**Hand-over after the customer visit: tethered underwater inspection drone**

The customer is a specialist maker who sells through marine dealers to fish farms, dam owners and harbour surveyors. They want a small battery-powered drone with a forward camera and its own light, so that one person can inspect hulls, nets and walls without a diver. They plan on 300 a year.

What it must do:
- Dive to 305 m, IP68, in sea, brackish and fresh water, up to about 15 °C.
- Make 1.2 m/s ahead. Move up, down and sideways along a wall without turning away from it.
- Stay level by itself. Look at least 25° up and down.
- Float up by itself if power or link fails.
- Run two hours at an average of 48 W.
- Travel in a case with 550 x 300 x 400 mm inside and weigh under 10 kg, ready to dive.

What it must fit:
- Dealers stock chargers for 14.8 V lithium-ion packs (16.8 V, 4 A). Surveyors fly with their gear, so a pack must stay under 100 Wh.
- The tether is settled: 4 mm, one pair, data only, with a thimble for a 4 mm shackle and a two-pole plug with an M12 x 1 sleeve. It breaks at 1,000 N. Nothing on the drone may give first, because users haul it in by the tether.

Dealers have a bench and hand tools, no pressure tank. They must be able to change a thruster or tether without opening the electronics. The user changes the battery on the quay.

Works cost should stay under €3,000, for a street price near €9,000.

The maker has lathes, mills, a laser cutter, nylon printing and an assembly room. Suppliers cover moulding in plastics, rubber and foam, casting, extrusion, sheet metal, welding, coating and circuit boards.

**Design reasoning**

## What 305 m and a hauled tether ask

- Pressure: 1,025 kg/m³ x 9.81 x 305 m = 3.1 MPa.
- Tether: 1,000 N, straight aft.
- Drag at 1.2 m/s: about 0.06 m² of front x 0.8 x ½ x 1,025 x 1.2² = 35 N, without the tether.
- Energy: 48 W x 2 h = 96 Wh, just under the airline limit of 100 Wh.

## What stays dry, and how many thrusters

| Question | Chosen | Turned down | Why |
|---|---|---|---|
| Dry volume | Flooded shell round a small pressure body | Sealed outer hull | A 300 x 300 mm side panel would carry 280 kN |
| Its shape | Upright body in the bow, battery tube low behind it | One tube of about 110 mm bore | Camera and lamp would sit side by side and light the silt before the lens; here they are 184 mm apart |
| Thrusters | Four: two surge, one heave, one sway | Six or more | Each adds a motor, driver and plug, and the pack can't feed them; cost decides |
| Roll and pitch | Foam high, battery low | Driven | Needs no power |

With three thrusters the drone couldn't slide along a wall. The sway axis lies 84 mm ahead of the heave axis, so its thrust T also yaws the drone. With the centre of mass near the heave axis, the surge pair, 162 mm apart, cancels that with 84/162 = 0.52 T each, in opposite directions.

The centre of buoyancy is estimated at 24 mm above the centre of mass. At 30° of heel that rights it with 8.9 kg x 9.81 x 0.024 x sin 30° = 1 N m.

## The pressure body

It is 6061-T6: two milled halves, a welded battery tube, and bolted barrels for camera and lamp. Castings would need tools for 300 a year and could leak through pores. The model leaves body, tube, lid, barrels, charging elbow and charging cap bare; beside stainless screws in salt water their O-ring seats would pit, so they must be hard anodised.

- Battery tube, 68 outside and 58 inside: 2 x 3.1 x 34²/(34² − 29²) = 23 MPa. At the lid's seal, where 2.5 mm of wall is left, it is 44 MPa.
- Back of the body, 8 mm thick over a 70 mm pocket: 3.1 x 70²/(2 x 8²) = 119 MPa in plain plate, against a yield of about 275. The bores for plugs and screws raise that locally.
- Lamp window: polycarbonate, 11 mm thick in the middle over a 51 mm opening, 21 MPa. At 6 mm it would see 71 MPa, past yield. Its middle therefore reaches forward through the retaining ring.
- Camera dome: 40 mm radius, 4.5 mm wall, 3.1 x 40/(2 x 4.5) = 14 MPa away from its flange. Its centre lies on the tilt axis, so the view through it doesn't shift with tilt.

## Thrusters that run wet

A sealed motor needs a shaft seal against 3.1 MPa, and that pressure alone would push a 5 mm shaft with 61 N. A flooded brushless outrunner needs neither seal nor gearbox. Its potted stator and magnet ring are bought; the propeller is screwed to the rotor bell, so the shaft carries no torque.

At 3,600 rpm and its rated 0.35 N m a motor gives 132 W. With half of that useful, a 76 mm propeller with a 40 mm hub pushes with (2 x 1,025 x 0.00328 x 66²)^⅓ = 31 N. The pair gives 62 N standing still, against 35 N of drag. At the peak of 0.6 N m one gives about 31 x 0.6/0.35 = 53 N. Through the thrust washer that presses the bush's flange with 53 N/57 mm² = 0.9 MPa, which a water-lubricated polymer bush takes.

The camera tilts ±30° on a geared servo inside the dry barrel, so no moving seal is needed. About 30 g at no more than 30 mm needs 0.009 N m; the servo is rated for 0.15.

## The tether's path

Shackle, steel anchor, chassis, four M4 screws, pressure body: no cover is in it.

- Anchor: 7.94 mm of 316 stainless steel. Beside its 5 mm eye, 1,000/((7.94 − 5) x 10) = 34 MPa.
- Two M4 bolts bear on 3.5 mm of chassis on each side: 1,000/(4 x 3.5 x 4) = 18 MPa.
- The chassis is PBT-GF30, which takes up far less water than glass-filled nylon. Level ribs tie both tunnels to its feet.

The arms are hollow shells round the heave tunnel. Two screws hold them to the anchor; tongues in the sway tunnel's wall take the moment when the surge thrusters oppose each other.

## Floating in three kinds of water

Four litres of rigid foam at 320 kg/m³ lift 4.0 x (1.025 − 0.32) = 2.8 kg. The foam crushes at 7 MPa, 2.3 times the load. Two stainless plates of 109 g trim it: two in sea water, one in brackish, none in fresh.

The specified mass is 8.6 kg. My estimate with both plates and cables is 8.9 kg, and the trim is worked with that. It leaves 1.4 N of lift in the sea and 1 N in fresh water. At 305 m the foam shrinks by 4.0 x 3.1/170 = 0.073 litres and takes 0.7 N of it.

## Pieces and processes

| Pieces | Material | Process and what it asks |
|---|---|---|
| Body halves, charging elbow | 6061-T6 | Milled; the back is welded to the tube |
| Tube, lid, barrels, window rings, charging cap, stator bases, bells | 6061-T6 | Turned, some also milled or drilled; window rings, stator bases and bells anodised black |
| Covers, arms, ducts, grids, bezel, battery case | ABS | Injection moulded: draft; 3 mm skins on covers and arms |
| Chassis halves | PBT-GF30 | Injection moulded, parted on the centre plane |
| Bumpers | TPU | Injection moulded |
| Propellers, two hands | PA6-GF30 | Injection moulded; 1.5 mm of tip gap allows for swelling |
| Handle grip, heave mount, camera bracket and cradle | PA12 | Printed: saves four moulds |
| Foam blocks | Rigid foam | Moulded |
| Anchor, ballast plates | 316 | Laser cut; the anchor also drilled and tapped |
| Motor shafts | 316 | Turned, ground |
| Board pads | Silicone | Laser cut |
| Camera dome | Polycarbonate | Injection moulded |
| Lamp window | Polycarbonate | Turned, polished |
| Hand screw | Acetal | Turned, milled; it can't seize in the lid or corrode it |
| Circuit boards | FR4 | Made and fitted by a board supplier |

Port and starboard ducts are the same piece, turned over. The arm shells differ only at their duct screws, so one mould with changed pins makes both. Cells, seals, connectors, servo, camera and modem are bought.

## Power, leads and heat

Eight 18650 cells, four in series and two in parallel: 8 x 3.7 V x 3.25 Ah = 96.2 Wh at 14.8 V. The computer holds the total to 28 A, which is two surge motors at rated torque (2 x 24 A x 0.35/0.6); lamp and computer take their share of it first. In 15 °C water the cells are estimated to bear that for eight minutes, and 19 A continuously. The drivers and the power board lie on silicone pads against the body's back, which the sea cools.

The rear thrusters' leads run through the hollow arms. All four end in keyed plugs on the outside of the body. The tether has a slack loop and its own bulkhead socket.

## Building and mending it

1. Weld the body; fit boards and sockets; close it; add camera and lamp; test under vacuum and pressure with a lid and blind plugs in. The maker lists no pressure tank, so one must be found.
2. Build the chassis round its motors, slide it over the battery tube and screw it to the body. Add the arms and plugs, then repeat the vacuum test.
3. Fit front foam, front cover, bezel, tether and side covers.
4. Slide in ballast and battery, screw in the lid, and fix the battery cover with one hand screw.

Heave and sway motors come out with lead and plug. A rear motor is changed together with its duct, since its lead is threaded before the plug is potted on.

## Check against the brief

| Target | Verdict |
|---|---|
| 305 m, IP68 | To be tested; the bored back of the body is the place to watch, and its stress round the bores has to be worked out first |
| 1.2 m/s ahead | To be tested; a long tether adds drag |
| Up, down, sideways | Met in layout: heave and sway thrusters, yaw cancelled by the surge pair; how well it holds its heading is to be tested |
| Stays level | At rest to be tested. The sway motor's rated 0.35 N m would pitch it by up to arcsin(0.35/(8.9 x 9.81 x 0.024)) = 10°; vanes that straighten its jet, or a limit on sway thrust, have to be worked out |
| Look 25° up and down | Met for the line of sight: 30°; at full tilt the bezel's rim cuts off the edge of the wide-angle picture |
| Floats up | Missed in part: at 305 m it rises with an estimated 0.7 N in the sea but only 0.3 N in fresh water, which an error of 30 g in the estimated mass would use up; more foam must widen that, and make up for what tight thruster sockets and a closed battery tube add in weight. How much foam, and where it fits without tipping the drone, has to be worked out. The tether isn't counted: 305 m displace 3.8 litres, so if neutral in the sea it weighs 3.8 x 25 = 95 g in fresh water; question to the customer: what is its density? |
| 2 h at 48 W | Missed with cold or worn cells, to be tested with new ones: 2.0 h, no reserve for cold or age. The 100 Wh limit allows 100/48 = 2.1 h at best; question to the customer: may a second pack cover the rest? |
| 14.8 V, under 100 Wh | Met: 96.2 Wh; 4 x 4.2 V suits the 16.8 V chargers, but the diode in the charging line must be an ideal one, as a plain one would keep the pack from filling |
| 550 x 300 x 400 mm | Met: 485 x 257 x 354 mm |
| Under 10 kg | Met: 8.6 kg specified, 8.9 kg estimated with plates |
| Outlasts the tether at 1,000 N | To be tested; estimated 31 MPa in the chassis for a pull straight aft. A pull straight up would load two foot screws with 1,000 x 196/(2 x 96) = 1,020 N each instead of 250 N; the chassis' feet must be calculated for that before release |
| Thruster and tether changed without opening the electronics | Tether: met, its socket is tight when open. Thruster: missed in part; the body stays bolted, but pulling a plug unseals its bore, so a vacuum test must follow. Before release the thruster sockets must become tight when open, like the tether's; their price and their room on the body's back have to be worked out |
| Battery changed by the user | Missed in part: the user can do it, with a pin spanner for the lid, but not yet safely; see below |
| €3,000 | Not costed; four alike motors, shared moulds, printed small pieces and passive levelling serve it, but some 25 moulds for 300 a year weigh on it; suppliers' prices must be added up before release |

One thing I don't accept: the battery tube is open to the electronics bay, so that one relief valve serves both. A wet battery change can therefore let water in, and the lid's two O-rings must be kept clean. Salt water on the live power board can start a fire, so before release the tube must be closed off watertight from the bay and get a relief valve of its own. The sealed power connector that this takes in the body's back, and the valve's place, have to be worked out. The model doesn't have this change yet, nor the tight thruster sockets and the added foam: it still has the open tube with the shared relief valve, sockets that leak when unplugged, and four litres of foam.

Trade-offs I accept: full thrust on all four motors at once isn't available. A duct gives by an estimated 0.6 mm at 30 N, but its motor moves with it, so the tip gap stays.

design.py (build123d, millimetres) builds the pieces and their assembly, and ends with product, the parts list, where each made piece names the folder of its shop programs. Its other words: bodies: what moves as one, the first standing still; joins: how the copies of a body hold; joints: a tree, each at 0 in the pose drawn; cables: drawn only; order: each copy with the way it comes from, and how far; show: about six seconds of the product at work; slack: loose by nature, but captive; yearly: how many are made in a year; spec: the ratings, loads, sizes and flows of such a product; drives: what moves each axis; tools: tool points with their payload; balances: it walks, flies, swims or balances. Part 1 of 4:

FILE: design.py
"""X forward from the heave thruster's axis, y to port, z up from the keel.

Paired pieces are drawn for starboard and mirrored. In their sizes, w is the distance out from the centre plane."""
import math
from functools import cache

from build123d import *


# ---------------------------------------------------------------- axes
THRUST_Z = 177  # height of the sway and surge axes
SWAY_X = 84
SURGE_Y = 81
CAMERA_Z, TILT_X = 266, 183
LAMP_Z = 82
TUBE_Z = 59  # battery tube

# ---------------------------------------------------------------- hull
HALF_BEAM = 66
WALL = 3
SEAM = 0.4  # between two covers
DRAFT = 1
# Ribs of the hull, clockwise from the upper tail: x, z on the centre plane; x, z on the flat side;
# how far the rib runs straight out; its fullness in per cent; the w of its shoulder.
RIBS = [
    (-256, 297, -49, 283, 32, 46, 56), (-254, 333, -47, 289, 25, 48, 55), (-224, 332, -44, 295, 25, 58, 56), (-172, 341, -35, 299, 29, 68, 56),
    (-107, 343, -20, 302, 31, 71, 56), (-49, 344, 0, 303, 31, 72, 56), (12, 342, 30, 303, 32, 73, 55), (66, 341, 70, 303, 33, 76, 56),
    (113, 338, 110, 298, 33, 78, 57), (156, 333, 138, 292, 32, 76, 59), (190, 327, 157, 283, 30, 71, 60), (218, 322, 165, 276, 27, 63, 59),
    (249, 317, 169, 270, 30, 65, 57), (268, 285, 173, 266, 37, 78, 59), (267, 246, 177, 262, 37, 80, 56), (252, 218, 182, 257, 30, 67, 49),
    (228, 211, 188, 247, 25, 57, 46), (222, 211, 191, 232, 30, 60, 48), (223, 197, 191, 206, 34, 58, 49), (222, 164, 191, 172, 35, 51, 51),
    (225, 129, 191, 134, 33, 46, 55), (224, 95, 188, 102, 31, 46, 61), (222, 59, 175, 76, 32, 53, 65), (210, 32, 156, 60, 36, 64, 63),
    (176, 15, 129, 48, 41, 74, 62), (135, 6, 101, 43, 42, 74, 62), (84, 1, 66, 44, 41, 78, 61), (31, 0, 25, 45, 40, 81, 62),
    (-27, 0, -12, 47, 39, 84, 65), (-88, 0, -38, 50, 39, 81, 66), (-146, 3, -53, 54, 37, 74, 66), (-198, 6, -59, 57, 35, 63, 63),
    (-245, 14, -62, 59, 36, 57, 60), (-254, 45, -63, 62, 39, 59, 58), (-247, 77, -62, 66, 36, 59, 58), (-208, 101, -59, 72, 30, 59, 60),
    (-154, 110, -52, 79, 28, 68, 62), (-109, 115, -42, 89, 31, 80, 62), (-64, 123, -27, 105, 32, 80, 59), (-64, 128, -14, 130, 30, 72, 58),
    (-64, 159, -11, 160, 31, 71, 62), (-65, 193, -11, 192, 32, 71, 62), (-64, 219, -12, 220, 32, 69, 59), (-68, 221, -22, 244, 32, 68, 60),
    (-112, 230, -32, 259, 28, 60, 62), (-159, 234, -40, 267, 23, 44, 63), (-207, 245, -45, 273, 22, 34, 61), (-242, 262, -47, 278, 28, 37, 58),
]
SHOULDER_Z, SHOULDER_LEAN = 298, 0.48  # the facet that carries the upper fin
SHOULDER = [(-268, 4), (-235, 21), (-192, 35.5), (-160, 45), (-120, 54), (-80, 60.5), (-40, 64.4), (10, 65.6), (60, 65.4), (110, 63.6), (150, 59.8), (180, 55.6), (205, 52), (240, 50)]  # x, w
TAIL_FACET = ((-251, 300), (-224, 331))
BOW_X, BOW_R = 228, 320  # the camera's rim is rounded in plan
# Fins: x, z, w of the edge
UPPER_FIN = [(-214, 313, 19), (-190, 313, 33), (-150, 313, 49), (-100, 312.5, 62), (-40, 312, 71), (30, 311, 74), (90, 310, 72.5), (135, 308, 66.5), (170, 304, 58), (196, 300, 47)]
BOW_FIN = [(58.5, 42, 62), (64, 42, 70), (80, 42, 74), (110, 43, 74.5), (140, 46, 71), (165, 51, 62), (188, 57, 43)]
STERN_FIN = [(-210, 37, 33), (-200, 37, 46), (-180, 37, 57), (-150, 38, 64.5), (-110, 39, 69), (-75, 39, 68), (-54, 39, 60)]
FIN_EDGE, FIN_UP, FIN_DOWN = 2, 11, 5  # edge thickness; slopes of the top and the underside, degrees
HANDLE = [(-92, 341, 8), (-78, 347.5, 10.5), (-58, 352, 11.5), (-30, 353.6, 11.5), (0, 354, 11.5), (30, 353.4, 11.5), (52, 351.2, 11.5), (70, 345, 10.5), (88, 336.5, 8)]  # x, top, w
HANDLE_UNDER, HANDLE_SLOT = 344, (-1, 32, 3.5)  # the slot in its crown lets the air out: x, length, width
INTAKE_EDGE = [(49, HANDLE_UNDER), (47, 336), (38, 329), (10, 326.5), (-22, 328), (-46, 333), (-58, 339), (-60, HANDLE_UNDER)]
MOUNT_SLOTS = [(190, 27), (102, 28), (-191, 30)]  # x, length
SLOT_WIDTH = 11
RECESS_W, RECESS_R, RECESS_SLOPE = 59, 42.6, 1.8  # the trough that holds the grille and the arm
GRILLE_R, GRILLE_HUB, GRILLE_W, GRILLE_VANES, VANE = 39.5, 12, 64, 17, 2.4
CHARGE_X, CHARGE_Z = 108, 270
CHARGE_RECESS = (74, 110, 12.5)  # x of its two centres, radius of its floor
SADDLE_X, SADDLE_R, SADDLE_DRAFT = -9.5, 42, 0.6  # the arms' root, seen from the side
BATTERY_SEAM_X = -13
OUTLET = [(0, 11), (-16, 11), (-29, 13.5), (-36.5, 27), (-37, 55), (-35, 82), (-27.5, 103), (-13, 112.5), (10, 106.5), (27, 95), (37, 72), (42, 42), (40.5, 22), (31, 12.5), (17, 11)]
OUTLET_RIM = 3
FORK_AFT, FORK_FORE, BUMPER_Z = -51, 57, 54
BOW_BUMPER_EDGE = [(FORK_FORE, BUMPER_Z), (92, 54), (126, 57.5), (150, 65), (168, 78), (177, 86.5), (184, 88)]
STERN_BUMPER_EDGE = [(FORK_AFT, BUMPER_Z), (-100, 53), (-160, 51.5), (-210, 48.5), (-262, 43)]
LAMP_SEAM_R, LAMP_FLARE_X, LAMP_FLARE_R = 45, 198, 26
PANEL_W, PANEL_Z, PANEL_H, PANEL_R = 50, 166.5, 67, 15  # front cover
PANEL_WALLS = (22.5, 197)  # half height of its side walls, and the x where they begin
PANEL_PEGS, PEG_D, PEG_HOLE = [(183, 152), (183, 181)], 4, 4.4  # the side covers hook into the front cover here
GUSSET = (7, 1.4, 4.2)  # beside the front cover's screws: length, thickness, distance from the screw
DOWELS = [(218, 206.5), (145, 329.5), (-120, 337.5), (-205, 251), (-120, 235.5)]  # x, z of the pins that line up the side covers
HANDLE_DOWELS, DOWEL_D, DOWEL_L, DOWEL_BOSS = [(-30, 349.3), (25, 349.3)], 2.5, 4.5, 5.2
DOWEL_PLAY, HANDLE_DOWEL_PLAY = 0.7, 0.2  # the handle's pins locate the covers; the far ones leave room for unlike shrinkage
TOP_SCREW, TAIL_SCREW, KEEL_SCREW = (100, 330), (-222, 283), (91, 16)  # x, z of the three screws that close the side covers
COVER_SEAT, KEEL_SEAT, INSERT = 19, 6, (5, 6)  # w of their heads and of the tail's nut; diameter and length of an M4 heat-set insert
KEEL_BOSS, KEEL_WELL, KEEL_EAR = (14, 22), 9.6, (5.2, 2)  # diameter and w of the keel screw's boss; its counterbore; radius and thickness of a bumper's ear
FRAME_EDGE, FRAME_T, FRAME_PLAY = [(0, 78), (40, 78), (54, 90), (64, 120)], 1.8, 0.6  # the keel frame: w, z of its upper edge; thickness at the seam; play on the battery tube
LIMITERS = {3: (3.2, 4.5, 7, 0.6), 4: (4.3, 6, 9, 0.8)}  # steel sleeves that take a screw's preload off the plastic: bore, outside, flange and its thickness
TETHER_NOTCH = (14, 3)  # half width, depth
SOLE_X, SOLE_W = (-49, 80), 30  # the two cross ribs that it stands on, on the chassis and on the bow bumpers
EAR_Z, EAR_SHELF, EAR_BOSS = 67, (21, 17.5), 7  # the underside and top of an ear's shelf lie so far below its screw; diameter of the screw's boss
BOW_EARS = [(74, 55, EAR_Z), (108, 55, EAR_Z), (174, 55, 92)]  # x, w, z of the screws that hold the bumpers
STERN_EARS = [(-76, 54, EAR_Z), (-138, 47, EAR_Z), (-216, 25, 62)]
STERN_FRAME_W, STERN_BOSS_END = 7, 17  # w where the battery cover's frames begin, and where their bosses end
STERN_KEEL_EARS = [(-100, STERN_FRAME_W, 12), (-170, STERN_FRAME_W, 16)]  # one at the foot of each frame
BALLAST_STOP = (1.8, 11)  # thickness and top of the stern bumper's rib that shuts the ballast in
TAP_PILOT, TAP_CLEAR = 2.3, 3.3  # for 2.9 mm thread-forming screws
KNOB_X, KNOB_SHANK = -248, 14  # the seat of the battery cover's hand screw, and its shank

# ---------------------------------------------------------------- chassis, arms and ducts
TUNNEL_R, TUNNEL_FLOOR, TUNNEL_END = 39.5, 102, 55.5
GRID_Z, GRID_H = 116, 5  # bottom grid
GUARD_Z, GUARD_H, GUARD_HUB, GUARD_RING, GUARD_VANES, GUARD_LIP = 278.5, 7, 14.5, 27, 16, 0.6  # top grid, and the lip that it snaps under
SPIDER_Z, SPIDER_H = 231, 8  # heave motor's mount
GROOVE, GRID_GROOVE, KEY_W = 1.5, 0.7, 5  # hold the mount and the grids
BOWL = [(288, 0, TUNNEL_R, TUNNEL_R), (298, -2, 47, 45.5), (308, -5, 54, 50), (348, -6, 57, 51.5)]  # z, centre x, half length, half width
GRIP = ((-65, 54), 329, 345.4, 7.3)  # the handle's grip: x, underside, top, w
GRIP_TONGUE = (5, (330, 334))  # w and z of its ends, which pass through the intake's wall
SWAY_SEAT = 22  # w of the sway motor's seat
LEAD_WINDOW, LEAD_WINDOW_D = (28, 207), 17  # x, z where the heave motor's lead leaves the tunnel; its plug passes too
CHASSIS_SCREWS = [(47.5, 122), (47.5, 226), (47.5, 268), (-47.5, 252), (-47.5, 108)]
CHASSIS_PAD = 3.5
FOOT_W, FOOT_Z, FOOT_T, FOOT_END = 47, (129, 225), 3.1, 53  # the chassis' four screws into the pressure body
HOOP_DZ, TIE_DZ, HOOP_R, RIB_T = 19, 41.5, 52, 3.4  # ribs round the heave tunnel; the outer pair ties it to the sway tunnel and the feet
HOOP_SEATS, SADDLE_PLAY = {HOOP_DZ: 48, TIE_DZ: 90}, 0.05  # the arms' saddle is seated on them, so many degrees to each side
TIE_EDGE = [(48, 40), (95, 40), (120, FOOT_END)]  # x, w of their edge
TONGUE_X, TONGUE_W, TONGUE_H, TONGUE_PLAY = (26, 34.7, 43.8), (49, 52), 9, 0.1  # an arm's tongue: x of its root, knee and tip; w of its faces; half height
TUBE_PLAY, SADDLE_TUBE_PLAY = 2, 0.8  # round the battery tube, in the chassis and in the battery cover: room for the raw tube and the weld's pull
BALLAST, BALLAST_X, BALLAST_Z, BALLAST_BAR = (43, 50, 6.35), (-29.7, 13.5), 5, 3
ANCHOR_T, ANCHOR_X, ANCHOR_BOLTS, ANCHOR_PAD = 7.94, (-55.3, -43.2), [(-49, 147), (-49, 207)], 7.5
ARM_SCREW_DZ, SHACKLE_X, LUG_H, LUG_EYE = 50, -68, 10, 5
HUB_X, HUB_R, ARM_BLEND = -60, 20.5, 8
# Sections of an arm, from its root to the duct: leading edge x, w; trailing edge x, w; half height
ARM = [((33, 54), (-27, 26), 38), ((20, 66), (-41, 37), 34), ((2, 80), (-49, 47), 29.5), ((-28, 95), (-55, 55.5), 25), ((HUB_X, SURGE_Y + HUB_R), (HUB_X, SURGE_Y - HUB_R), HUB_R)]
DUCT_FRONT, DUCT_REAR, DUCT_R, DUCT_REAR_R, DUCT_BORE = -101, -147, 47.5, 44.8, 43.2
CAGE_RIBS = GRID_VANES = 12
CAGE_RING, CAGE_RIB, SCREW_RIB, WINDOW_CORNER = [(33.1, -77.5), (36, -81.5)], 3, 7, 2.5  # the ring's face; widths of the ribs at the rim
DUCT_SEAT_X, CONE_X, CONE_TIP, VANE_X = -92, -131, -169, -141  # the surge motor's seat, the tail cone and its vanes' leading edges
DUCT_SCREW_R, DUCT_SCREW_ANGLES, EYELET_X = 41, [k * 360 / GRID_VANES for k in (1, 5, 7, 11)], (VANE_X - 2.5, VANE_X)
EYELET = [(29, 0.8), (38.5, 3.5), (41.5, 3.7)]  # radius and half width of the drop round a rear grid's screw
NECK_R, NECK_BORE, NECK_END_X, NECK_FLAT = 16.8, 14.4, -41, (-54, 9.8)  # a duct's neck in its arm; x and distance of the flat that clears the arm's wall
COLLARS, NECK_PLAY = (-59, -42.7), 0.2  # x of the ribs in the arm that grip it
NECK_SCREW_X, NECK_SCREW_SEAT, NECK_BOSS = -51.5, 4.5, 9.4  # the shells' bosses pass through the neck and pin it

# ---------------------------------------------------------------- thruster motor, along z from its seat
BASE_D, BASE_T, POST_D, POST_TOP = 34, 6, 10, 26
STACK_Z, STATOR_D, ROTOR_D, RING_BORE = (9.5, 23.5), 27.6, 35, 32.4
BUSH, BUSH_PLAY, BUSH_PRESS = (5, 7, 5, 11, 1), 0.08, 0.03  # bore, outside, length, flange and its thickness; oversize of the free bore and of the outside
SHAFT_D, SHAFT_Z, WASHER_Z, CLIP_Z = 4.96, (-4.4, 35), -2.2, -2.9
BELL_Z, BELL_T, BELL_BOSS = 27.1, 4, 9
PROP_R, PROP_BLADES, PROP_PITCH, PROP_HUB, PROP_WALL, BLADE_Z = 38, 3, 60, 40, 2.2, 21
BLADE = [(-42, 27, 0.9), (-30, 34.5, 1.7), (-15, 37.6, 2.3), (0, PROP_R, 2.5), (15, 37.8, 2.3), (30, 35.5, 1.7), (42, 29, 0.9)]  # angle, tip radius, root thickness
BLADE_SPAN = 45  # degrees to each side of a blade's middle that its helix takes up
MOTOR_SCREWS = [(10.5, a) for a in (60, 180, 300)]  # radius, angle
BELL_VENTS, BELL_VENT_D = [(10, a) for a in (45, 135, 225, 315)], 3.5  # through bell and hub: the air leaves, and water reaches the upper bush
LEAD_AT, LEAD_D, PROP_SCREW_R, SEAT_T = (12, 240), 5.5, 9, 3

# ---------------------------------------------------------------- pressure body
BACK_X, SPLIT_X, FRONT_X, BULGE_X = 128, 142, 151, 166
BODY_R, BAY_R, BAY_FLOOR_X, BAY_ROOF_X, BULGE_ROOF_X = 58, 35, 136, 145, 160
BULGE_Z, BULGE, BULGE_ROOM = 174, (86, 76, 12), (70, 62, 8)  # width, height, corner
CORD, GLAND_W, GLAND_H = 2, 2.7, 1.5  # O-rings and their grooves
MAIN_SEAL_R, FLANGE_SEAL_R = 39.5, 43
BOLT_R, BOLT_ANGLES = 52, (-30, 30, 90, 150, 210)
FLANGE_T, FLANGE_R, LUG_R, LUG_FILLET = 5, 47.5, 6, 7
MID_BOLTS = [(s * BOLT_R, z) for s in (-1, 1) for z in (137, 196)]  # y, z, as all places on the body
PANEL_SCREWS = [(s * 54.5, z) for s in (-1, 1) for z in (150, 183)]
PLUG_Z, PLUG_Y, PLUG_D, PLUG_SCREW_DZ, PLUG_FLANGE = 108, (-26, -8.7, 8.7, 26), 11, 9.5, 3.5
PLUG_LEAD_IN = (1, 30)  # depth and angle of the cone that leads a plug's O-ring in
GLANDS = TETHER_GLAND, DEPTH_SENSOR, RELIEF_VALVE = (21, 244), (21, 280), (0, 262)
ELBOW_X, ELBOW_W, ELBOW_H, ELBOW_Y, ELBOW_SCREW_DZ = 97.5, (16, 46), 38, -26, 14
CAP_W, CAP_D, CAP_FLUTES, CAP_FLUTE = (51, 70.5), 19, 16, (10.4, 3, 9)  # its flutes: radius of their centres, diameter, length
POWER_WINDOW, WIRE_SLOT, WIRE_SLOT_DZ, LAMP_OPENING = (19, 11, 3.5), (24, 8), 29, 56
VENT, VENT_D = (-21.5, -17), 6  # about the lamp's axis: it opens the battery tube to the bay and its relief valve
TUBE_R, TUBE_BORE_R, STUB_X, TUBE_END_X, SPIGOT_R, SPIGOT_L = 34, 29, 100, -192, 32, 3
KEY_FLAT, KEY_CORNER = 25.8, 6  # the flat in the stub's bore, which turns the battery to its plug
LID_HEAD, LID_LAND, LID_THREAD, LID_SEAL_R, LID_THREAD_R, LID_GROOVES, LID_NOTCHES = 7, 11, 10, 31.5, 31, (1.6, 6.2), 12  # M62 x 1.5
CANISTER_R, CANISTER_BORE, CANISTER_END_X, DOME_SEAT_X, DOME_FLANGE, DOME_FLANGE_R, DOME_R, DOME_T = 43, 39, 212, 200, 6, 38, 40, 4.5  # ring M78 x 1
BARREL_R, BARREL_BORE, BARREL_NOSE_R, BARREL_END_X, WEB_X, WINDOW_X, WINDOW_R = 41, 37, 35, 194.5, (172.5, 176.5), (183.5, 189.5), 30  # ring M62 x 1; at depth the window sags 0.35 of its 1.8 over the coils
RING_T, BEZEL_R, BEZEL_THROAT = 5, 52.5, 33
FINGER_W, FINGER_WINDOW, FINGER_LAND, BARB, BARB_X, BARB_RAMPS = 6, 39, 22.6, 0.5, 200.4, (25, 45)  # the bezel's two snap fingers: half width; height and half width of their windows; catch, its x, its slopes in and out

# ---------------------------------------------------------------- boards, battery and camera
BOARD_T, PAD_T = 1.6, 0.5
DRIVER_W, DRIVER_ENDS = 17, (-10.5, 122)  # a driver is a strip; its places are counted from its thruster's socket
SOCKET_HOLES, DRIVER_HOLES = [(-4.9, -7), (4.9, -7)], [(0, 26), (0, 111)]  # the transistors lie between the socket's screws and the next one
PHASE_PITCH, PHASE_AT, PHASE_PAD = 5.3, 15.2, (4.4, 4)  # where the socket's three tabs are soldered
DRIVER_SUPPLY, DRIVER_LINKS = [(-4.4, 38.5), (4.4, 44)], [(-3.9, 118.3), (3.9, 118.3)]  # pads for plus and minus; plugs of the command line
POWER_R, POWER_TOP, POWER_HOLES = 33.5, 14.5, [(-28.5, 0), (28.5, 0), (-14, -23), (14, -23)]  # about the lamp's axis
OUTLET_PITCH, OUTLET_PAIR, OUTLET_AT = 12, 5.6, 11  # the power board's pads for the four drivers
LAMP_PLUG, COMPUTER_PLUG, CHARGE_PADS = (6, -3.6), (20, -3), (-27.5, 9)
COMPUTER_R, COMPUTER_H, COMPUTER_HOLES = 37, 48, [(-32.5, 0), (32.5, 0)]  # about the camera's axis
SUPPLY_PLUG, MODEM_PLUG, COMMAND_PLUG = (1.8, -18.4), (16.4, -18.4), (-27, -13)
LAMP_BOARD_R, LAMP_HOLES, LAMP_WIRE, LED_RING_R = 24.5, [(-20, 0), (20, 0)], (0, -21), 15
MODEM = (44, 30, 6)
BATTERY_R, BATTERY_X, BATTERY_WALL, BULKHEAD_X = 28.6, (-169.3, BACK_X), 2.2, 118  # its nose stops on the body's back, ahead of the wall that holds its socket
CELL_X, CELL_L, CELL_R, CELL_Y, TAB_T, CELL_SLACK = -166.1, 65.3, 9.2, 16.4, 0.6, 1.1  # the longest 18650; a tab is folded double
BED_H, CASE_VENT = 9, ((17, 24), 4)  # half height of the gap filler between cells and case; w and half height of the vents in the case's nose
CELL_PITCH, CELL_PAD, LID_PAD = CELL_L + TAB_T, (8, 1.6), (24, 11)  # foam pads: diameter, free thickness
PULL_AT, PULL_D = (11, 15), 1.5  # w and height of the holes for the cord by which the battery is drawn out
SHROUD_R, LENS_D, CAMERA_BOARD, CAMERA_X, CAMERA_SCREWS = 29.5, 14, 24, 13, [(-9.5, -9.5), (9.5, 9.5)]  # about the tilt axis
IDLER_W, IDLER_L = 16.5, 4  # the seat and the length of the sleeve that the cradle turns on
CRADLE_Y, HORN_SCREW_DZ, SERVO_EARS, SERVO_EAR_Y, BRIDGE_X = (14, 17), 5.3, (-17.2, 7.2), (3, 4.5), (-23, -20)

X, Y, Z = Vector(1, 0, 0), Vector(0, 1, 0), Vector(0, 0, 1)
SIDE = Plane.XZ  # sketches on it run out to starboard
SUBTRACT, INTERSECT = Mode.SUBTRACT, Mode.INTERSECT


def tan(degrees):
    return math.tan(math.radians(degrees))


def polar(r, degrees):
    return r * math.cos(math.radians(degrees)), r * math.sin(math.radians(degrees))


def rod(at, way, d, length, draft=0):
    """A pin from a point along a direction; with draft it narrows toward its end."""
    plane = Plane(at, z_dir=way)
    return Solid.make_cone(d / 2, d / 2 - length * tan(draft), length, plane) if draft else Solid.make_cylinder(d / 2, length, plane)


def peg(x, z, w0, w1, d, draft=0):
    """A pin across the hull from w0 to w1, d across at w0."""
    return rod((x, -w0, z), -Y if w1 > w0 else Y, d, abs(w1 - w0), draft)


def lug(plane, r, reach, length, draft):
    """A boss along the plane's z, tied to a wall on its x side; it widens toward its end."""
    rims = []
    for z, a in ((0, r), (length, r + length * tan(draft))):
        points = [plane.from_local_coords((x, y, z)) for x, y in ((0, a), (-a, 0), (0, -a), (reach, -a), (reach, a), (0, a))]
        rims.append(Wire([Edge.make_three_point_arc(*points[:3]), *(Edge.make_line(p, q) for p, q in zip(points[2:], points[3:]))]))
    return Solid.make_loft(rims, ruled=True)


def block(xs, ys, zs):
    low = [min(v) for v in (xs, ys, zs)]
    return Solid.make_box(*(abs(b - a) for a, b in (xs, ys, zs)), Plane(low))


def loop(plane, *runs):
    """A closed wire: a run of two points is a line, a longer one a spline, and lines close the gaps."""
    runs = [[plane.from_local_coords(p) for p in (run if isinstance(run, list) else [run])] for run in runs]
    edges = []
    for run, following in zip(runs, runs[1:] + runs[:1]):
        if len(run) > 1:
            edges.append(Edge.make_spline(run) if len(run) > 2 else Edge.make_line(*run))
        if (run[-1] - following[0]).length > 1e-6:
            edges.append(Edge.make_line(run[-1], following[0]))
    return Wire(edges)


def across(*runs, w0=-1, w1=90):
    """An outline in the side view, carried across the hull."""
    return Solid.extrude(Face(loop(SIDE.offset(w0), *runs)), -Y * (w1 - w0))


def turned(axis, *runs):
    """An outline of (radius, height) turned about an axis."""
    radial = Z if abs(axis.direction.Z) < 0.5 else Y
    plane = Plane(axis.position, x_dir=radial, z_dir=radial.cross(axis.direction))
    return Solid.revolve(Face(loop(plane, *runs)), 360, axis)


def hole(at, way, d, pitch, thread, depth):
    """A blind tapped hole: the thread at its major diameter, and the drill beyond it."""
    return rod(at, way, d, thread).fuse(rod(at, way, d - pitch, depth))


def to_port(shape):
    return shape.mirror(Plane.XZ)


def fore(z, y=0):
    """The axis that runs forward at that height."""
    return Axis((0, y, z), X)


# ================================================================ the skin
def rib_net(inset):
    """Four control points for each rib, moved in by inset."""
    net = []
    for px, pz, qx, qz, straight, full, shoulder in RIBS:
        p, q = Vector(px, 0, pz), Vector(qx, 0, qz)
        net.append([p, p + (q - p).normalized() * straight * tan(2) - Y * straight, q + (p - q) * full / 100 - Y * shoulder, q - Y * HALF_BEAM])
    moved = []
    for before, rib, after in zip(net[-1:] + net, net, net[1:] + net[:1]):
        row = []
        for k, point in enumerate(rib):
            run = (after[k] - point).normalized() + (point - before[k]).normalized()
            legs = [-Y] + [b - a for a, b in zip(rib, rib[1:])]
            inward = [run.cross(leg).normalized() for leg in legs] + [Y]
            a, b = inward[k], inward[k + 1 if k else 0]
            row.append(point + (a + b) * (inset / (1 + a.dot(b))))
        moved.append(row)
    return moved


@cache
def hull(inset=0):
    """The starboard half of the hull as a solid; with inset, the same that much under the skin."""
    net, faces, rims = rib_net(inset), [], ([], [])
    for a, b, c, d in zip(net[-1:] + net, net, net[1:] + net[:1], net[2:] + net[:2]):
        patch = [[(p + q * 4 + r) / 6, (q * 2 + r) / 3, (q + r * 2) / 3, (q + r * 4 + s) / 6] for p, q, r, s in zip(a, b, c, d)]
        faces.append(Face.make_bezier_surface(patch))
        rims[0].append(Edge.make_bezier(*patch[0]))
        rims[1].append(Edge.make_bezier(*patch[3]))
    body = Solid(Shell(faces + [Face(Wire(rim)) for rim in rims]))
    if body.volume < 0:
        body = Solid(body.wrapped.Reversed())
    drop, slant = 30, math.hypot(1, SHOULDER_LEAN)
    edge = [(x, -(w + drop * SHOULDER_LEAN - inset * slant * (1.15 if x < -200 else 1))) for x, w in SHOULDER]
    shoulder = Solid.extrude(Face(loop(Plane.XY.offset(SHOULDER_Z - drop), edge, (edge[-1][0], -130), (edge[0][0], -130))), Vector(0, SHOULDER_LEAN, 1) * 90)
    low, high = (Vector(x, 0, z) for x, z in TAIL_FACET)
    out = ((high - low).cross(Y).normalized() - Y * tan(3)).normalized()
    tail = Solid.make_box(120, 120, 40, Plane(low - out * inset, x_dir=high - low, z_dir=out).shift_origin(low - out * inset)).translate(-(high - low).normalized() * 40 - out.cross(high - low).normalized() * 60)
    return body.cut(shoulder).cut(tail)


def trough(x0, x1, z, r, inset):
    """A recess in the flat side with round ends and sloping walls, or the room behind it."""
    r += inset * (math.hypot(1, RECESS_SLOPE) - RECESS_SLOPE)
    rims = []
    for w in (RECESS_W - inset, HALF_BEAM + 2):
        plane, wide = SIDE.offset(w), r + (w - RECESS_W + inset) * (RECESS_SLOPE if r > 20 else 0.7)
        at = plane.from_local_coords
        rims.append(Wire([Edge.make_line(at((x0, z - wide)), at((x1, z - wide))), Edge.make_three_point_arc(at((x1, z - wide)), at((x1 + wide, z)), at((x1, z + wide))),
                          Edge.make_line(at((x1, z + wide)), at((x0, z + wide))), Edge.make_three_point_arc(at((x0, z + wide)), at((x0 - wide, z)), at((x0, z - wide)))]))
    return Solid.make_loft(rims, ruled=True)


def fin(rows, edge=FIN_EDGE):
    """A thin blade that stands straight out from the side; its root is buried in the hull."""
    rims = []
    for x, z, w in rows:
        root, top, under = min(22, w - 6), z + edge / 2, z - edge / 2
        rims.append(loop(Plane.YZ.offset(x), (-w, under), (-w, top), (root - w, top + root * tan(FIN_UP)), (root - w, under - root * tan(FIN_DOWN))))
    return Solid.make_loft(rims)


def fin_hollow():
    """The upper fin's root is cored from inside."""
    return fin([(x, z + 0.5, w - 10) for x, z, w in UPPER_FIN[2:-1]], 1.6)


def handle(inset):
    rows, rims = HANDLE[1:-1] if inset else HANDLE, []
    for x, top, w in rows:
        top, w = top - inset, w - inset
        crown = Edge.make_bezier((x, 0, top), (x, -0.6 * w, top - 0.3), (x, -w, top - 3), (x, -w, top - 11 + inset))
        foot = [Vector(x, -w, top - 11 + inset), Vector(x, -w, top - 22), Vector(x, 0, top - 22), Vector(x, 0, top)]
        rims.append(Wire([crown, *(Edge.make_line(a, b) for a, b in zip(foot, foot[1:]))]))
    return Solid.make_loft(rims)


@cache
def skin(inset=0):
    """The hull with the trough for grille and arm."""
    return hull(inset).cut(trough(-100, SWAY_X, THRUST_Z, RECESS_R, inset))


def outlet_line(grow):
    """The bottom outlet's outline in the side view, grown by that much."""
    points = [Vector(p) for p in OUTLET]
    return [tuple(p + (b - a).normalized().cross(Z) * -grow)[:2] for a, p, b in zip(points[-1:] + points, points, points[1:] + points[:1])]


def outlet(grow, draft):
    """The outlet's passage, grow larger at the skin; with positive draft it widens outward."""
    rims = []
    for w in (0, HALF_BEAM + 4):
        rims.append(Wire([Edge.make_spline([Vector(x, -w, z) for x, z in outlet_line(grow + (w - HALF_BEAM) * tan(draft))], periodic=True, parameters=outlet_steps())]))
    return Solid.make_loft(rims, ruled=True)


def outlet_steps():
    steps = [0]
    for a, b in zip(OUTLET, OUTLET[1:] + OUTLET[:1]):
        steps.append(steps[-1] + math.dist(a, b))
    return steps


def fork_zone(grow=0):
    """Where the chassis' foot shows between the bumpers, below the rim of its outlet."""
    aft, fwd, top = FORK_AFT - grow, FORK_FORE + grow, BUMPER_Z + grow
    return across((aft, -5), [(aft, top), (-44.5 - grow, 59), (-41.5 - grow, 68), (-39 - grow, 78)], [(38 + grow, 78), (43 + grow, 67), (48.5 + grow, 58), (fwd, top)], (fwd, -5))


def saddle_zone(grow):
    """Where the arms' root shows; it is a little higher on the centre plane, for the covers' draft."""
    return lug(Plane((SADDLE_X, -90, THRUST_Z), x_dir=-X, z_dir=Y), SADDLE_R + grow - (90 - RECESS_W) * tan(0.7), 80, 91, 0.7)


def bow_bumper_zone(grow=0):
    edge = [(x, z + grow) for x, z in BOW_BUMPER_EDGE]
    return across((FORK_FORE - 3 * bool(grow), -5), (FORK_FORE - 3 * bool(grow), edge[0][1]), edge, (240, 80 + grow), (240, -5)).fuse(rod((LAMP_FLARE_X - 5 - grow, 0, LAMP_Z), X, 2 * (LAMP_SEAM_R + grow), 60))


def stern_bumper_zone(grow=0):
    return across((FORK_AFT + 3 * bool(grow), -5), (FORK_AFT + 3 * bool(grow), BUMPER_Z + grow), [(x, z + grow) for x, z in STERN_BUMPER_EDGE], (-262, -5))


def battery_zone(grow=0):
    return block((-270, BATTERY_SEAM_X + grow), (1, -90), (-5, THRUST_Z))


def panel_zone(grow=0):
    """The front cover's outline, carried aft; it widens by the draft of its side walls."""
    rims = []
    for x in (240, FRONT_X - 1):
        more = grow + (205 - x) * tan(DRAFT)
        rim = Wire.make_rect(2 * (PANEL_W + more), PANEL_H + 2 * more, Plane((x, 0, PANEL_Z), x_dir=Y, z_dir=X))
        rims.append(rim.fillet_2d(PANEL_R + more, rim.vertices()))
    return Solid.make_loft(rims, ruled=True)


def bow_trim():
    """What lies ahead of the camera's rim."""
    return block((190, 290), (70, -70), (CAMERA_Z - 70, CAMERA_Z + 70)).cut(rod((BOW_X - BOW_R, 0, 0), Z, 2 * BOW_R, 400)).intersect(rod((190, 0, CAMERA_Z), X, 2 * BEZEL_R + 18, 100))[0]


def bezel_seat():
    return rod((203, 0, CAMERA_Z), X, 2 * (BEZEL_R + SEAM), 80)


def top_slots():
    """The slots on the seam: three for accessories, one in the handle."""
    with BuildPart() as slots:
        with BuildSketch(Plane.XY.offset(318)):
            for x, length, width in (*((*slot, SLOT_WIDTH) for slot in MOUNT_SLOTS), HANDLE_SLOT):
                with Locations((x, 0)):
                    SlotOverall(length, width)
        extrude(amount=40)
    return slots.part.solids()


def tether_notch():
    return block((-80, -56), (1, -TETHER_NOTCH[0]), (THRUST_Z, THRUST_Z + SADDLE_R + TETHER_NOTCH[1]))


def body_relief():
    """The back of the trough gives way to the pressure body."""
    return block((BACK_X - 0.4, SPLIT_X), (0, -BODY_R - 0.3), (THRUST_Z - 30, THRUST_Z + 30))


def swirl(r0, r1, width, sweep=22):
    """A curved vane's outline as a wire on XY, from radius r0 to r1."""
    sides = []
    for s in (-1, 1):
        points = [polar(r, a + math.degrees(s * width / 2 / r * lean)) for r, a, lean in ((r0, 0, 1), ((r0 + r1) / 2, 0.3 * sweep, 1.05), (r1, sweep, 1.4))]
        sides.append(points[::s])
    ends = [Edge.make_line(a[-1], b[0]) for a, b in (sides, sides[::-1])]
    return Wire([Edge.make_three_point_arc(*sides[0]), ends[0], Edge.make_three_point_arc(*sides[1]), ends[1]])


def vanes(r0, r1, height, count, width=VANE, angles=None):
    """Curved vanes standing on XY, with draft."""
    vane = Solid.make_loft([swirl(r0, r1, width), swirl(r0, r1, width - 2 * height * tan(1.5)).translate(Z * height)], ruled=True)
    return [vane.rotate(Axis.Z, a) for a in angles or [k * 360 / count for k in range(count)]]


@cache
def grille():
    inner = RECESS_W - WALL
    with BuildPart() as part:
        add(vanes(GRILLE_HUB - 1, GRILLE_R + 1.2, GRILLE_W - inner + 1, GRILLE_VANES))
        add(rod((0, 0, 0), Z, 2 * GRILLE_HUB, GRILLE_W - inner + 1, 1.5))
        add(rod((0, 0, 9), -Z, 2 * GRILLE_HUB - 4, 10, 1.5), mode=SUBTRACT)
        add(turned(Axis.Z, (0, GRILLE_W - inner), [(GRILLE_HUB + 1, GRILLE_W - inner), (28, 6.4), (GRILLE_R + 3, WALL - 1.2)], (GRILLE_R + 3, 12), (0, 12)), mode=SUBTRACT)
    return Plane((SWAY_X, -inner, THRUST_Z), x_dir=X, z_dir=-Y) * part.part


def inside(shapes, inset=WALL / 2):
    """Bosses and ribs, ended in the middle of the wall."""
    return [s for shape in shapes for s in shape.intersect(hull(inset)).solids()]


def ear_bosses(places):
    return inside([peg(x, z, w, 70, EAR_BOSS, -DRAFT) for x, w, z in places])


def ear_pilots(places):
    return [peg(x, z, w, w + 7.5, TAP_PILOT + 0.1, DRAFT) for x, w, z in places]


def ear_tab(x, w, z, foot):
    return across((x - 5, foot), (x + 5, foot), (x + 5, z + 5), (x - 5, z + 5), w0=w - WALL, w1=w).cut(peg(x, z, 0, 70, TAP_CLEAR))


def ears(places):
    """The bumper's tabs, which reach up behind the cover."""
    shapes = []
    for x, w, z in places:
        under, top = (z - drop for drop in EAR_SHELF)
        shapes += inside([Solid.make_loft([loop(SIDE.offset(v), (x - 5 - g, under - g), (x + 5 + g, under - g), (x + 5 + g, top + g), (x - 5 - g, top + g))
                                           for v, g in ((w - WALL, 0), (70, (70 - w + WALL) * tan(DRAFT)))], ruled=True)])
        shapes.append(ear_tab(x, w, z, under + 0.5))
    return shapes


def under_sole(x):
    """What lies under a sole rib, whose underside is lowest at its outer end."""
    return Solid.extrude(Face(loop(Plane.YZ.offset(x - 3), (1, (SOLE_W + 1) * tan(0.7)), (-SOLE_W, 0), (-SOLE_W, -40), (1, -40))), X * 6)


def sole(x):
    """A cross rib under the rounded keel."""
    rib = Solid.make_loft([loop(Plane.YZ.offset(x + dx), (0, SOLE_W * tan(0.7)), (-SOLE_W, 0), (-SOLE_W - 6, 12), (0, 12)) for dx in (-2, 2)], ruled=True)
    return rib.intersect(web(x - 1.7, x + 1.7, -2, 14, 0, SOLE_W + 10))[0].cut(hull(WALL / 2))


def tail_pocket(port):
    """Counterbore for the tail screw to port, pocket for its nut to starboard."""
    x, z = TAIL_SCREW
    rims = [loop(SIDE.offset(w), *[(x + polar(r, a)[0], z + polar(r, a)[1]) for a in range(0, 360, 60)]) for w, r in ((COVER_SEAT, 4.15), (COVER_SEAT + 66, 4.95))]
    return [peg(x, z, COVER_SEAT, 70, 8, -0.6) if port else Solid.make_loft(rims, ruled=True), peg(x, z, COVER_SEAT, -1, 4.4, -0.6)]


def top_pocket(r=4):
    """The open trough in which the top screw's head lies."""
    return lug(Plane((TOP_SCREW[0], -COVER_SEAT, TOP_SCREW[1]), x_dir=Z, z_dir=-Y), r, 12, 50, 0.6)


def keel_lug(r, w0, w1, draft=0):
    """Round the keel screw and straight down from it."""
    return lug(Plane((KEEL_SCREW[0], -w0, KEEL_SCREW[1]), x_dir=-Z, z_dir=-Y), r, 20, w1 - w0, draft)


def frame_plate(foot, grow=0):
    """The keel frame from that height up, before it is fitted to the hull; it thickens toward the cover's wall."""
    x, half = KEEL_SCREW[0], FRAME_T / 2 + grow
    outline = loop(at_x(x - 5), (1, foot), *((-w, top + grow + w * tan(DRAFT)) for w, top in FRAME_EDGE), (-70, FRAME_EDGE[-1][1] + 4), (-70, foot))
    return Solid.extrude(Face(outline), X * 10).intersect(web(x - half, x + half, -10, 130, 0, 70, -0.55))[0]


def keel_way():
    """Outboard of the keel screw's boss."""
    return peg(*KEEL_SCREW, KEEL_BOSS[1], 90, KEEL_BOSS[0] + 0.6, -0.6)


def keel_frame():
    """A rib that reaches from the cover behind its bumper to the keel."""
    (d, w), (r, thick) = KEEL_BOSS, KEEL_EAR
    room = hull(WALL + 0.25).fuse(hull(WALL / 2).intersect(block((60, 120), (0, -70), (BUMPER_Z + SEAM / 2, 140)))[0])
    with BuildPart() as frame:
        add([frame_plate(KEEL_SCREW[1]).intersect(room)[0], peg(*KEEL_SCREW, 0, w, d, -0.55)])
        add([rod((60, 0, TUBE_Z), X, 2 * (TUBE_R + FRAME_PLAY), 60), keel_lug(r + 0.3, -1, thick + 0.1), keel_way()], mode=SUBTRACT)
    return frame.part


def side_windows():
    """What is cut straight across the side cover."""
    return [saddle_zone(SEAM), battery_zone(SEAM), fork_zone(SEAM), outlet(OUTLET_RIM + SEAM, 0), across(INTAKE_EDGE), peg(SWAY_X, THRUST_Z, 40, 70, 2 * GRILLE_R)]


@cache
def side_shell():
    """What the two side covers have in common."""
    with BuildPart() as cover:
        add(skin())
        add([fin(UPPER_FIN), handle(0)])
        add(skin(WALL).fuse(handle(WALL), fin_hollow()), mode=SUBTRACT)
        for cut in (*side_windows(), bow_bumper_zone(SEAM), panel_zone(SEAM), bezel_seat(), bow_trim(), tether_notch(), body_relief(), *top_slots()):
            add(cut, mode=SUBTRACT)
        add([grille(), keel_frame()])
        add(ear_bosses(BOW_EARS) + inside([peg(*TAIL_SCREW, 0, 60, 11, -1.2)] + [peg(x, z, 46.5, 70, PEG_D, -DRAFT) for x, z in PANEL_PEGS]))
        add(inside([peg(x, z, 0, 60, DOWEL_BOSS, -0.6) for x, z in DOWELS]) + [peg(x, z, 0, 20, DOWEL_BOSS, -0.6).intersect(handle(WALL / 2))[0] for x, z in HANDLE_DOWELS])
        add(ear_pilots(BOW_EARS), mode=SUBTRACT)
    return cover.part


KEEL_INSERT_END = KEEL_EAR[1] + INSERT[1] + 1


def make_starboard_cover():
    x0, x1, r = CHARGE_RECESS
    with BuildPart() as cover:
        add(side_shell())
        add(trough(x0, x1, CHARGE_Z, r + 1, WALL).intersect(block((0, 150), (0, WALL / 2 - HALF_BEAM), (200, 320))).solids())
        add(trough(x0, x1, CHARGE_Z, r, 0), mode=SUBTRACT)
        add(peg(CHARGE_X, CHARGE_Z, 50, 70, 22), mode=SUBTRACT)
        add(tail_pocket(False), mode=SUBTRACT)
        for places, play in ((DOWELS, DOWEL_PLAY), (HANDLE_DOWELS, HANDLE_DOWEL_PLAY)):
            add([peg(x, z, 0, DOWEL_L + 0.5, DOWEL_D + play, DRAFT) for x, z in places], mode=SUBTRACT)
        add(inside([peg(*TOP_SCREW, 0, 60, 9, -0.5)]))
        add([peg(*TOP_SCREW, 0, INSERT[1], INSERT[0]), peg(*TOP_SCREW, INSERT[1], 60, 4.9, 0.5).intersect(hull(WALL - 0.4))[0]], mode=SUBTRACT)
        add([peg(*KEEL_SCREW, 0, KEEL_INSERT_END, INSERT[0]), peg(*KEEL_SCREW, KEEL_INSERT_END, KEEL_BOSS[1], KEEL_WELL, -0.6)], mode=SUBTRACT)
    return cover.part


def dowel(x, z):
    """A pin with a pointed end that stands out of the seam."""
    r = DOWEL_D / 2
    return turned(Axis((x, 0, z), Y), (0, 0), (r, 0), (r - 0.07, DOWEL_L - 0.8), (r - 0.6, DOWEL_L), (0, DOWEL_L))


def make_port_cover():
    with BuildPart() as cover:
        add(side_shell())
        add(inside([peg(*TOP_SCREW, 0, 60, 12, -0.6)]) + [dowel(x, z) for x, z in DOWELS + HANDLE_DOWELS])
        add([*tail_pocket(True), top_pocket(), peg(*TOP_SCREW, COVER_SEAT, -1, 4.4, -0.6)], mode=SUBTRACT)
        add([peg(*KEEL_SCREW, 0, KEEL_SEAT, LIMITERS[4][1] + 0.2), peg(*KEEL_SCREW, KEEL_SEAT, KEEL_BOSS[1], KEEL_WELL, -0.6)], mode=SUBTRACT)
    return to_port(cover.part)


def panel_openings():
    """Of the front cover only the side walls run back to the pressure body."""
    half, x = PANEL_WALLS
    return [across((x, PANEL_Z + s * half), (x, PANEL_Z + s * 90), (x - 100, PANEL_Z + s * 90), (x - 100, PANEL_Z + s * (half - 100 * tan(0.8))), w0=-90) for s in (-1, 1)]


def gusset(z):
    """Braces a foot of the front cover against its side wall."""
    length, thick, _ = GUSSET
    rims = [Wire.make_rect(w - PANEL_W + 1, t, Plane((x, (1 - PANEL_W - w) / 2, z), x_dir=Y, z_dir=X)) for x, w, t in ((FRONT_X + WALL, BODY_R, thick), (FRONT_X + WALL + length, PANEL_W + 0.4, thick - 0.3))]
    return Solid.make_loft(rims, ruled=True)


def make_front_cover():
    with BuildPart() as cover:
        add(hull().intersect(panel_zone()).solids())
        add(hull(WALL).intersect(panel_zone(-WALL)).solids(), mode=SUBTRACT)
        add([block((FRONT_X - 2, FRONT_X), (1, -70), (100, 230)), *panel_openings()], mode=SUBTRACT)
        for y, z in PANEL_SCREWS[:2]:
            add(block((FRONT_X, FRONT_X + WALL), (1 - PANEL_W, -BODY_R - 0.5), (z - 5, z + 5)))
            add([gusset(z + s * GUSSET[2]) for s in (-1, 1)])
            add(rod((FRONT_X, y, z), X, 3.4, WALL), mode=SUBTRACT)
        add([peg(x, z, 44, 54, PEG_HOLE) for x, z in PANEL_PEGS], mode=SUBTRACT)
        mirror(about=Plane.XZ)
    return cover.part


def lamp_flare(inset):
    """The cone that opens from the lamp window; with inset, its back."""
    x = LAMP_FLARE_X - inset
    throat = Wire.make_circle(LAMP_FLARE_R + 0.7 * inset, Plane((x, 0, LAMP_Z), x_dir=Y, z_dir=X))
    mouth = Wire.make_ellipse(65 + 1.5 * inset, 60 + 1.2 * inset, Plane((227 - inset / 2, 0, LAMP_Z - 18), x_dir=Y, z_dir=X))
    return Solid.make_loft([throat, mouth], ruled=True)


def keel_ear():
    """It stands on the bumper's seam, and the keel screw's sleeve passes through it."""
    r, thick = KEEL_EAR
    z = KEEL_SCREW[1]
    taper = Solid.extrude(Face(loop(at_x(80), (0, 0), (-thick - 0.08, 0), (-thick - 0.08 + 2 * z * tan(0.6), 2 * z), (0, 2 * z))), X * 30)
    return inside([keel_lug(r, 0, thick + 1).intersect(taper)[0].cut(peg(*KEEL_SCREW, 0, 5, LIMITERS[4][1] + 0.3))])


def keel_access():
    """Through the port bumper and foam to the keel screw."""
    return peg(*KEEL_SCREW, KEEL_BOSS[1] - 2, 70, KEEL_WELL, -0.6)


@cache
def make_starboard_bow_bumper():
    with BuildPart() as bumper:
        add(hull().intersect(bow_bumper_zone()).solids())
        add(fin(BOW_FIN))
        add(hull(WALL).cut(lamp_flare(WALL)), mode=SUBTRACT)
        add([lamp_flare(0), rod((LAMP_FLARE_X - 5, 0, LAMP_Z), X, 2 * LAMP_FLARE_R - 0.2, 6), block((0, FORK_FORE + SEAM), (1, -90), (-5, 90))], mode=SUBTRACT)
        add(sole(SOLE_X[1]))
        add(ears(BOW_EARS) + keel_ear())
    return bumper.part


def make_port_bow_bumper():
    return to_port(make_starboard_bow_bumper().cut(keel_access()))


def knob_hole():
    return rod((-230, 0, TUBE_Z), -X, KNOB_SHANK + 0.6, 30)


def tail_skin(inset):
    """The skin, flattened where the hand screw bears."""
    x = KNOB_X + inset
    return skin(inset).cut(Solid.extrude(Face(loop(Plane.XY, (x - tan(0.7), 1), (x + 60 * tan(0.7), -60), (x - 30, -60), (x - 30, 1))), Z * 100))


def arm_screw_room():
    """In the battery cover's wall, for the lower arm screw's head."""
    return web(ANCHOR_X[0] - 6.8, ANCHOR_X[0], THRUST_Z - ARM_SCREW_DZ - 5, THRUST_Z, -1, 5, DRAFT)


@cache
def make_starboard_battery_cover():
    with BuildPart() as cover:
        add(tail_skin(0).intersect(battery_zone()).solids())
        add(tail_skin(WALL), mode=SUBTRACT)
        for cut in (saddle_zone(SEAM), fork_zone(SEAM), outlet(OUTLET_RIM + SEAM, 0), stern_bumper_zone(SEAM), knob_hole(), arm_screw_room()):
            add(cut, mode=SUBTRACT)
        add(ear_bosses(STERN_EARS) + [stern_frame(*place) for place in STERN_KEEL_EARS])
        add(ear_pilots(STERN_EARS + STERN_KEEL_EARS) + [rod((-180, 0, TUBE_Z), X, 2 * (TUBE_R + SADDLE_TUBE_PLAY), 90)], mode=SUBTRACT)
    return cover.part

def stern_way(x, z):
    """Outboard of a stern frame's boss."""
    return peg(x, z, STERN_BOSS_END, 90, EAR_BOSS + 0.6, -0.6)


def stern_frame(x, w, z):
    """A rib that slides on the battery tube and reaches behind the bumper to hold its keel. Air and water pass between it and its twin."""
    with BuildPart() as frame:
        add(inside([Solid.make_loft([loop(SIDE.offset(v), (x - t, z), (x + t, z), (x + t, 125), (x - t, 125)) for v, t in ((w, 0.8), (HALF_BEAM, 1.4))], ruled=True)]))
        add(peg(x, z, w, STERN_BOSS_END, EAR_BOSS, -DRAFT))
        add([stern_bumper_zone(SEAM).cut(hull(WALL + 0.25)), stern_way(x, z)], mode=SUBTRACT)
    return frame.part


def make_port_battery_cover():
    return to_port(make_starboard_battery_cover())


@cache
def make_starboard_stern_bumper():
    thick, top = BALLAST_STOP
    with BuildPart() as bumper:
        add(hull().intersect(stern_bumper_zone()).solids())
        add(fin(STERN_FIN))
        add(hull(WALL), mode=SUBTRACT)
        add(block((FORK_AFT - SEAM, 0), (1, -90), (-5, 90)), mode=SUBTRACT)
        add(ears(STERN_EARS) + inside([ear_tab(*place, -1) for place in STERN_KEEL_EARS]))
        add(inside([block((STERN_KEEL_EARS[0][0] + 4, FORK_AFT - SEAM), (thick - STERN_FRAME_W, -STERN_FRAME_W), (-1, top))]))
    return bumper.part


def make_port_stern_bumper():
    return to_port(make_starboard_stern_bumper())


BEZEL_X = CANISTER_END_X + 0.2  # where it stops on the canister's mouth


def finger_windows():
    """What the mould's side slides take from the bezel's skirt, above the axis and to starboard: beside a finger, and under it up to its barb."""
    under, tip, high = CAMERA_Z + CANISTER_R + 0.15, CAMERA_Z + CANISTER_R - BARB, CAMERA_Z + FINGER_WINDOW
    lead, back = ((under - tip) / tan(a) for a in BARB_RAMPS)
    x0, lift = BEZEL_X - 22, FINGER_W * tan(0.6)
    points = [(x0, high), (BEZEL_X, high), (BEZEL_X, under), (BARB_X + back, under), (BARB_X, tip), (BARB_X - 0.6, tip), (BARB_X - 0.6 - lead, under), (x0, under)]
    slit = drafted(points, 0, FINGER_W, [(0, -lift), (lift, -lift), (lift, lift), *[(0, lift)] * 5])
    return slit.fuse(web(x0, BEZEL_X + lift, high - lift, under + 8, FINGER_W, 80, -0.6))


def make_bezel():
    x0, throat = BEZEL_X, BEZEL_THROAT
    with BuildPart() as bezel:
        add(turned(fore(CAMERA_Z), (throat, x0), (throat + 0.2, x0 + 2.2), (BEZEL_R - 2, BOW_X - 4.8), (BEZEL_R - 1.6, BOW_X + 1), (BEZEL_R, BOW_X + 1), (BEZEL_R - 0.2, BOW_X - 7.6),
                   (CANISTER_R + 2.3, x0 + 5), (CANISTER_R + 2, x0 - 18), (CANISTER_R + 0.8, x0 - 18), (CANISTER_R + 0.3, x0 - 17), (CANISTER_R + 0.05, x0), (CANISTER_R - 1.4, x0),
                   (CANISTER_R - 1.6, x0 + 2.8), (CANISTER_R - 3, x0 + 2.8), (throat + 2.5, x0)))
        add(bow_trim(), mode=SUBTRACT)
        add([block((x0 - 18, x0), (-FINGER_W, FINGER_W), (CAMERA_Z + s * (CANISTER_R - 1), CAMERA_Z + s * (CANISTER_R + 1))) for s in (-1, 1)])
        add([window for half in both_heights(finger_windows()) for window in (half, to_port(half))], mode=SUBTRACT)
        land = Face.make_rect(2 * FINGER_LAND, 10, Plane((x0 - 19, 0, CAMERA_Z + FINGER_WINDOW - 4), x_dir=Y, z_dir=X))
        add(both_heights(Solid.extrude_taper(land, X * 19, DRAFT)), mode=SUBTRACT)  # it blunts the skirt's edges
    return bezel.part


def both_heights(shape):
    """Above the camera's axis and below it."""
    return [shape, shape.mirror(Plane.XY.offset(CAMERA_Z))]


# ================================================================ arms and ducts
def arm_horn(inset):
    """The upper half of the starboard arm, from its root to the duct."""
    rims = []
    for (lx, lw), (tx, tw), high in ARM:
        lead, trail = Vector(lx, -lw, 0), Vector(tx, -tw, 0)
        plane = Plane((lead + trail) / 2, x_dir=lead - trail, z_dir=(lead - trail).cross(Z + X * tan(0.8) * (lx == tx)))
        a, b = (lead - trail).length / 2 - inset, high - inset
        ends = [plane.from_local_coords(p) for p in ((a, 0), (-a, 0))]
        arch = Edge.make_spline([ends[0], *(plane.from_local_coords((polar(a, t)[0], polar(b, t)[1])) for t in range(30, 180, 30)), ends[1]],
                                [(plane.y_dir * s - plane.x_dir * tan(2)) * (b * math.pi / 6) for s in (1, -1)], parameters=list(range(7)), scale=False)
        rims.append(Wire([arch, Edge.make_line(ends[1], ends[0])]))
    return Solid.make_loft(rims)


def saddle(inset):
    """The upper half of the collar round the heave tunnel, starboard side."""
    rims = []
    for z in (0, ARM_SCREW_DZ + 7):
        r = RECESS_W - inset - z * tan(SADDLE_DRAFT)
        rims.append(Wire([Edge.make_three_point_arc((-r, 0, z), (*polar(r, 225), z), (0, -r, z)), Edge.make_line((0, -r, z), (40, -r, z)), Edge.make_line((40, -r, z), (40, 0, z)), Edge.make_line((40, 0, z), (-r, 0, z))]))
    return Solid.make_loft(rims, ruled=True)


def tongue(room=False):
    """The tongue at the saddle's nose, carried up; it leans in by the draft. With room, also all that lies outside it."""
    (root, knee, tip), (w0, w1), wall = TONGUE_X, TONGUE_W, RECESS_W - 1.5
    inner = [(root, wall), (root, RECESS_W - WALL - 0.5), (knee, w0), (tip - 0.6, w0), (tip, w0 + 0.6)]
    outer = [(60, w0 + 0.6), (60, wall)] if room else [(tip, w1 - 0.6), (tip - 0.6, w1), (knee + 2.2, w1), (root + 5, wall)]
    lean = 60 * tan(SADDLE_DRAFT)
    return Solid.extrude(Face(loop(Plane.XY, *((x, -w) for x, w in inner + outer))), Vector(-lean, lean, 60))


def tongue_slot(x0=TONGUE_X[1]):
    """In the sway tunnel's wall; it widens aft."""
    w0, w1, x1 = TONGUE_W[0] - TONGUE_H * tan(SADDLE_DRAFT), TONGUE_W[1], TONGUE_X[2] + 3
    rims = []
    for x in (x0, x1):
        play = TONGUE_PLAY + (TONGUE_X[2] - x) * tan(0.55)
        rims.append(Wire.make_rect(w1 - w0 + 2 * play, 2 * (TONGUE_H + play), Plane((x, -(w0 + w1) / 2, THRUST_Z), x_dir=Y, z_dir=X)))
    return Solid.make_loft(rims, ruled=True)


def anchor_notch():
    return Solid.extrude_taper(Face.make_rect(20, ANCHOR_T + 1.5, Plane((-60, 0, 0))), Z * (LUG_H / 2 + 0.5), 2)


def collars():
    """Two ribs across the arm, notched for the duct's neck."""
    notch = rod((HUB_X - 1, -SURGE_Y, 0), X, 2 * (NECK_R + NECK_PLAY), NECK_END_X - HUB_X + 2, 0.55)
    ribs = [Solid.make_loft([Wire.make_rect(t, 80, Plane((x, -SURGE_Y, z))) for z, t in ((0, 2), (40, 2.9))], ruled=True) for x in COLLARS]
    return [rib.intersect(arm_horn(WALL / 2))[0].cut(saddle(WALL), notch) for rib in ribs]


def limiter_hole(d):
    """A knurled limiter is pressed into it."""
    return LIMITERS[d][1] - 0.08


def arm_shell(screwed):
    """One shell spans both arms. It is drawn as the upper one, with its seam on z = 0."""
    boss, nose = Vector(NECK_SCREW_X, -SURGE_Y, 0), SADDLE_X + SADDLE_R
    outline = saddle_zone(0).translate(-Z * THRUST_Z).fuse(Solid.extrude_taper(Face.make_rect(30, 16, Plane((-55, 0, 0))), Z * (ARM_SCREW_DZ + 6), 1.2))
    with BuildPart() as shell:
        add([saddle(0), arm_horn(0)])
        fillet([edge for edge in edges() if 5 < edge.center().Z < SADDLE_R and HUB_X + 5 < edge.center().X < nose and edge.geom_type == GeomType.BSPLINE], ARM_BLEND)
        add(block((-70, 50), (1, -RECESS_W - 3), (-1, 70)).cut(outline), mode=SUBTRACT)
        add([saddle(WALL), arm_horn(WALL)], mode=SUBTRACT)
        add([tongue().intersect(zone)[0] for zone in (outline, block((0, 50), (0, 0.4 + WALL - RECESS_W), (0, TONGUE_H)))])
        add(collars() + rod(boss, Z, NECK_BOSS, 30, -0.6).intersect(arm_horn(WALL / 2)).solids())
        add([rod(boss + Z * NECK_SCREW_SEAT, Z, 6.2, 30, -DRAFT), rod(boss, Z, TAP_CLEAR, 5)] if screwed else rod(boss, Z, TAP_PILOT + 0.1, 17, 0.6), mode=SUBTRACT)
        add([anchor_notch(), rod((-70, 0, ARM_SCREW_DZ), X, limiter_hole(4), 20)], mode=SUBTRACT)
        mirror(about=Plane.XZ)
    return shell.part


def make_upper_arm_shell():
    return arm_shell(False)


def make_lower_arm_shell():
    return arm_shell(True)
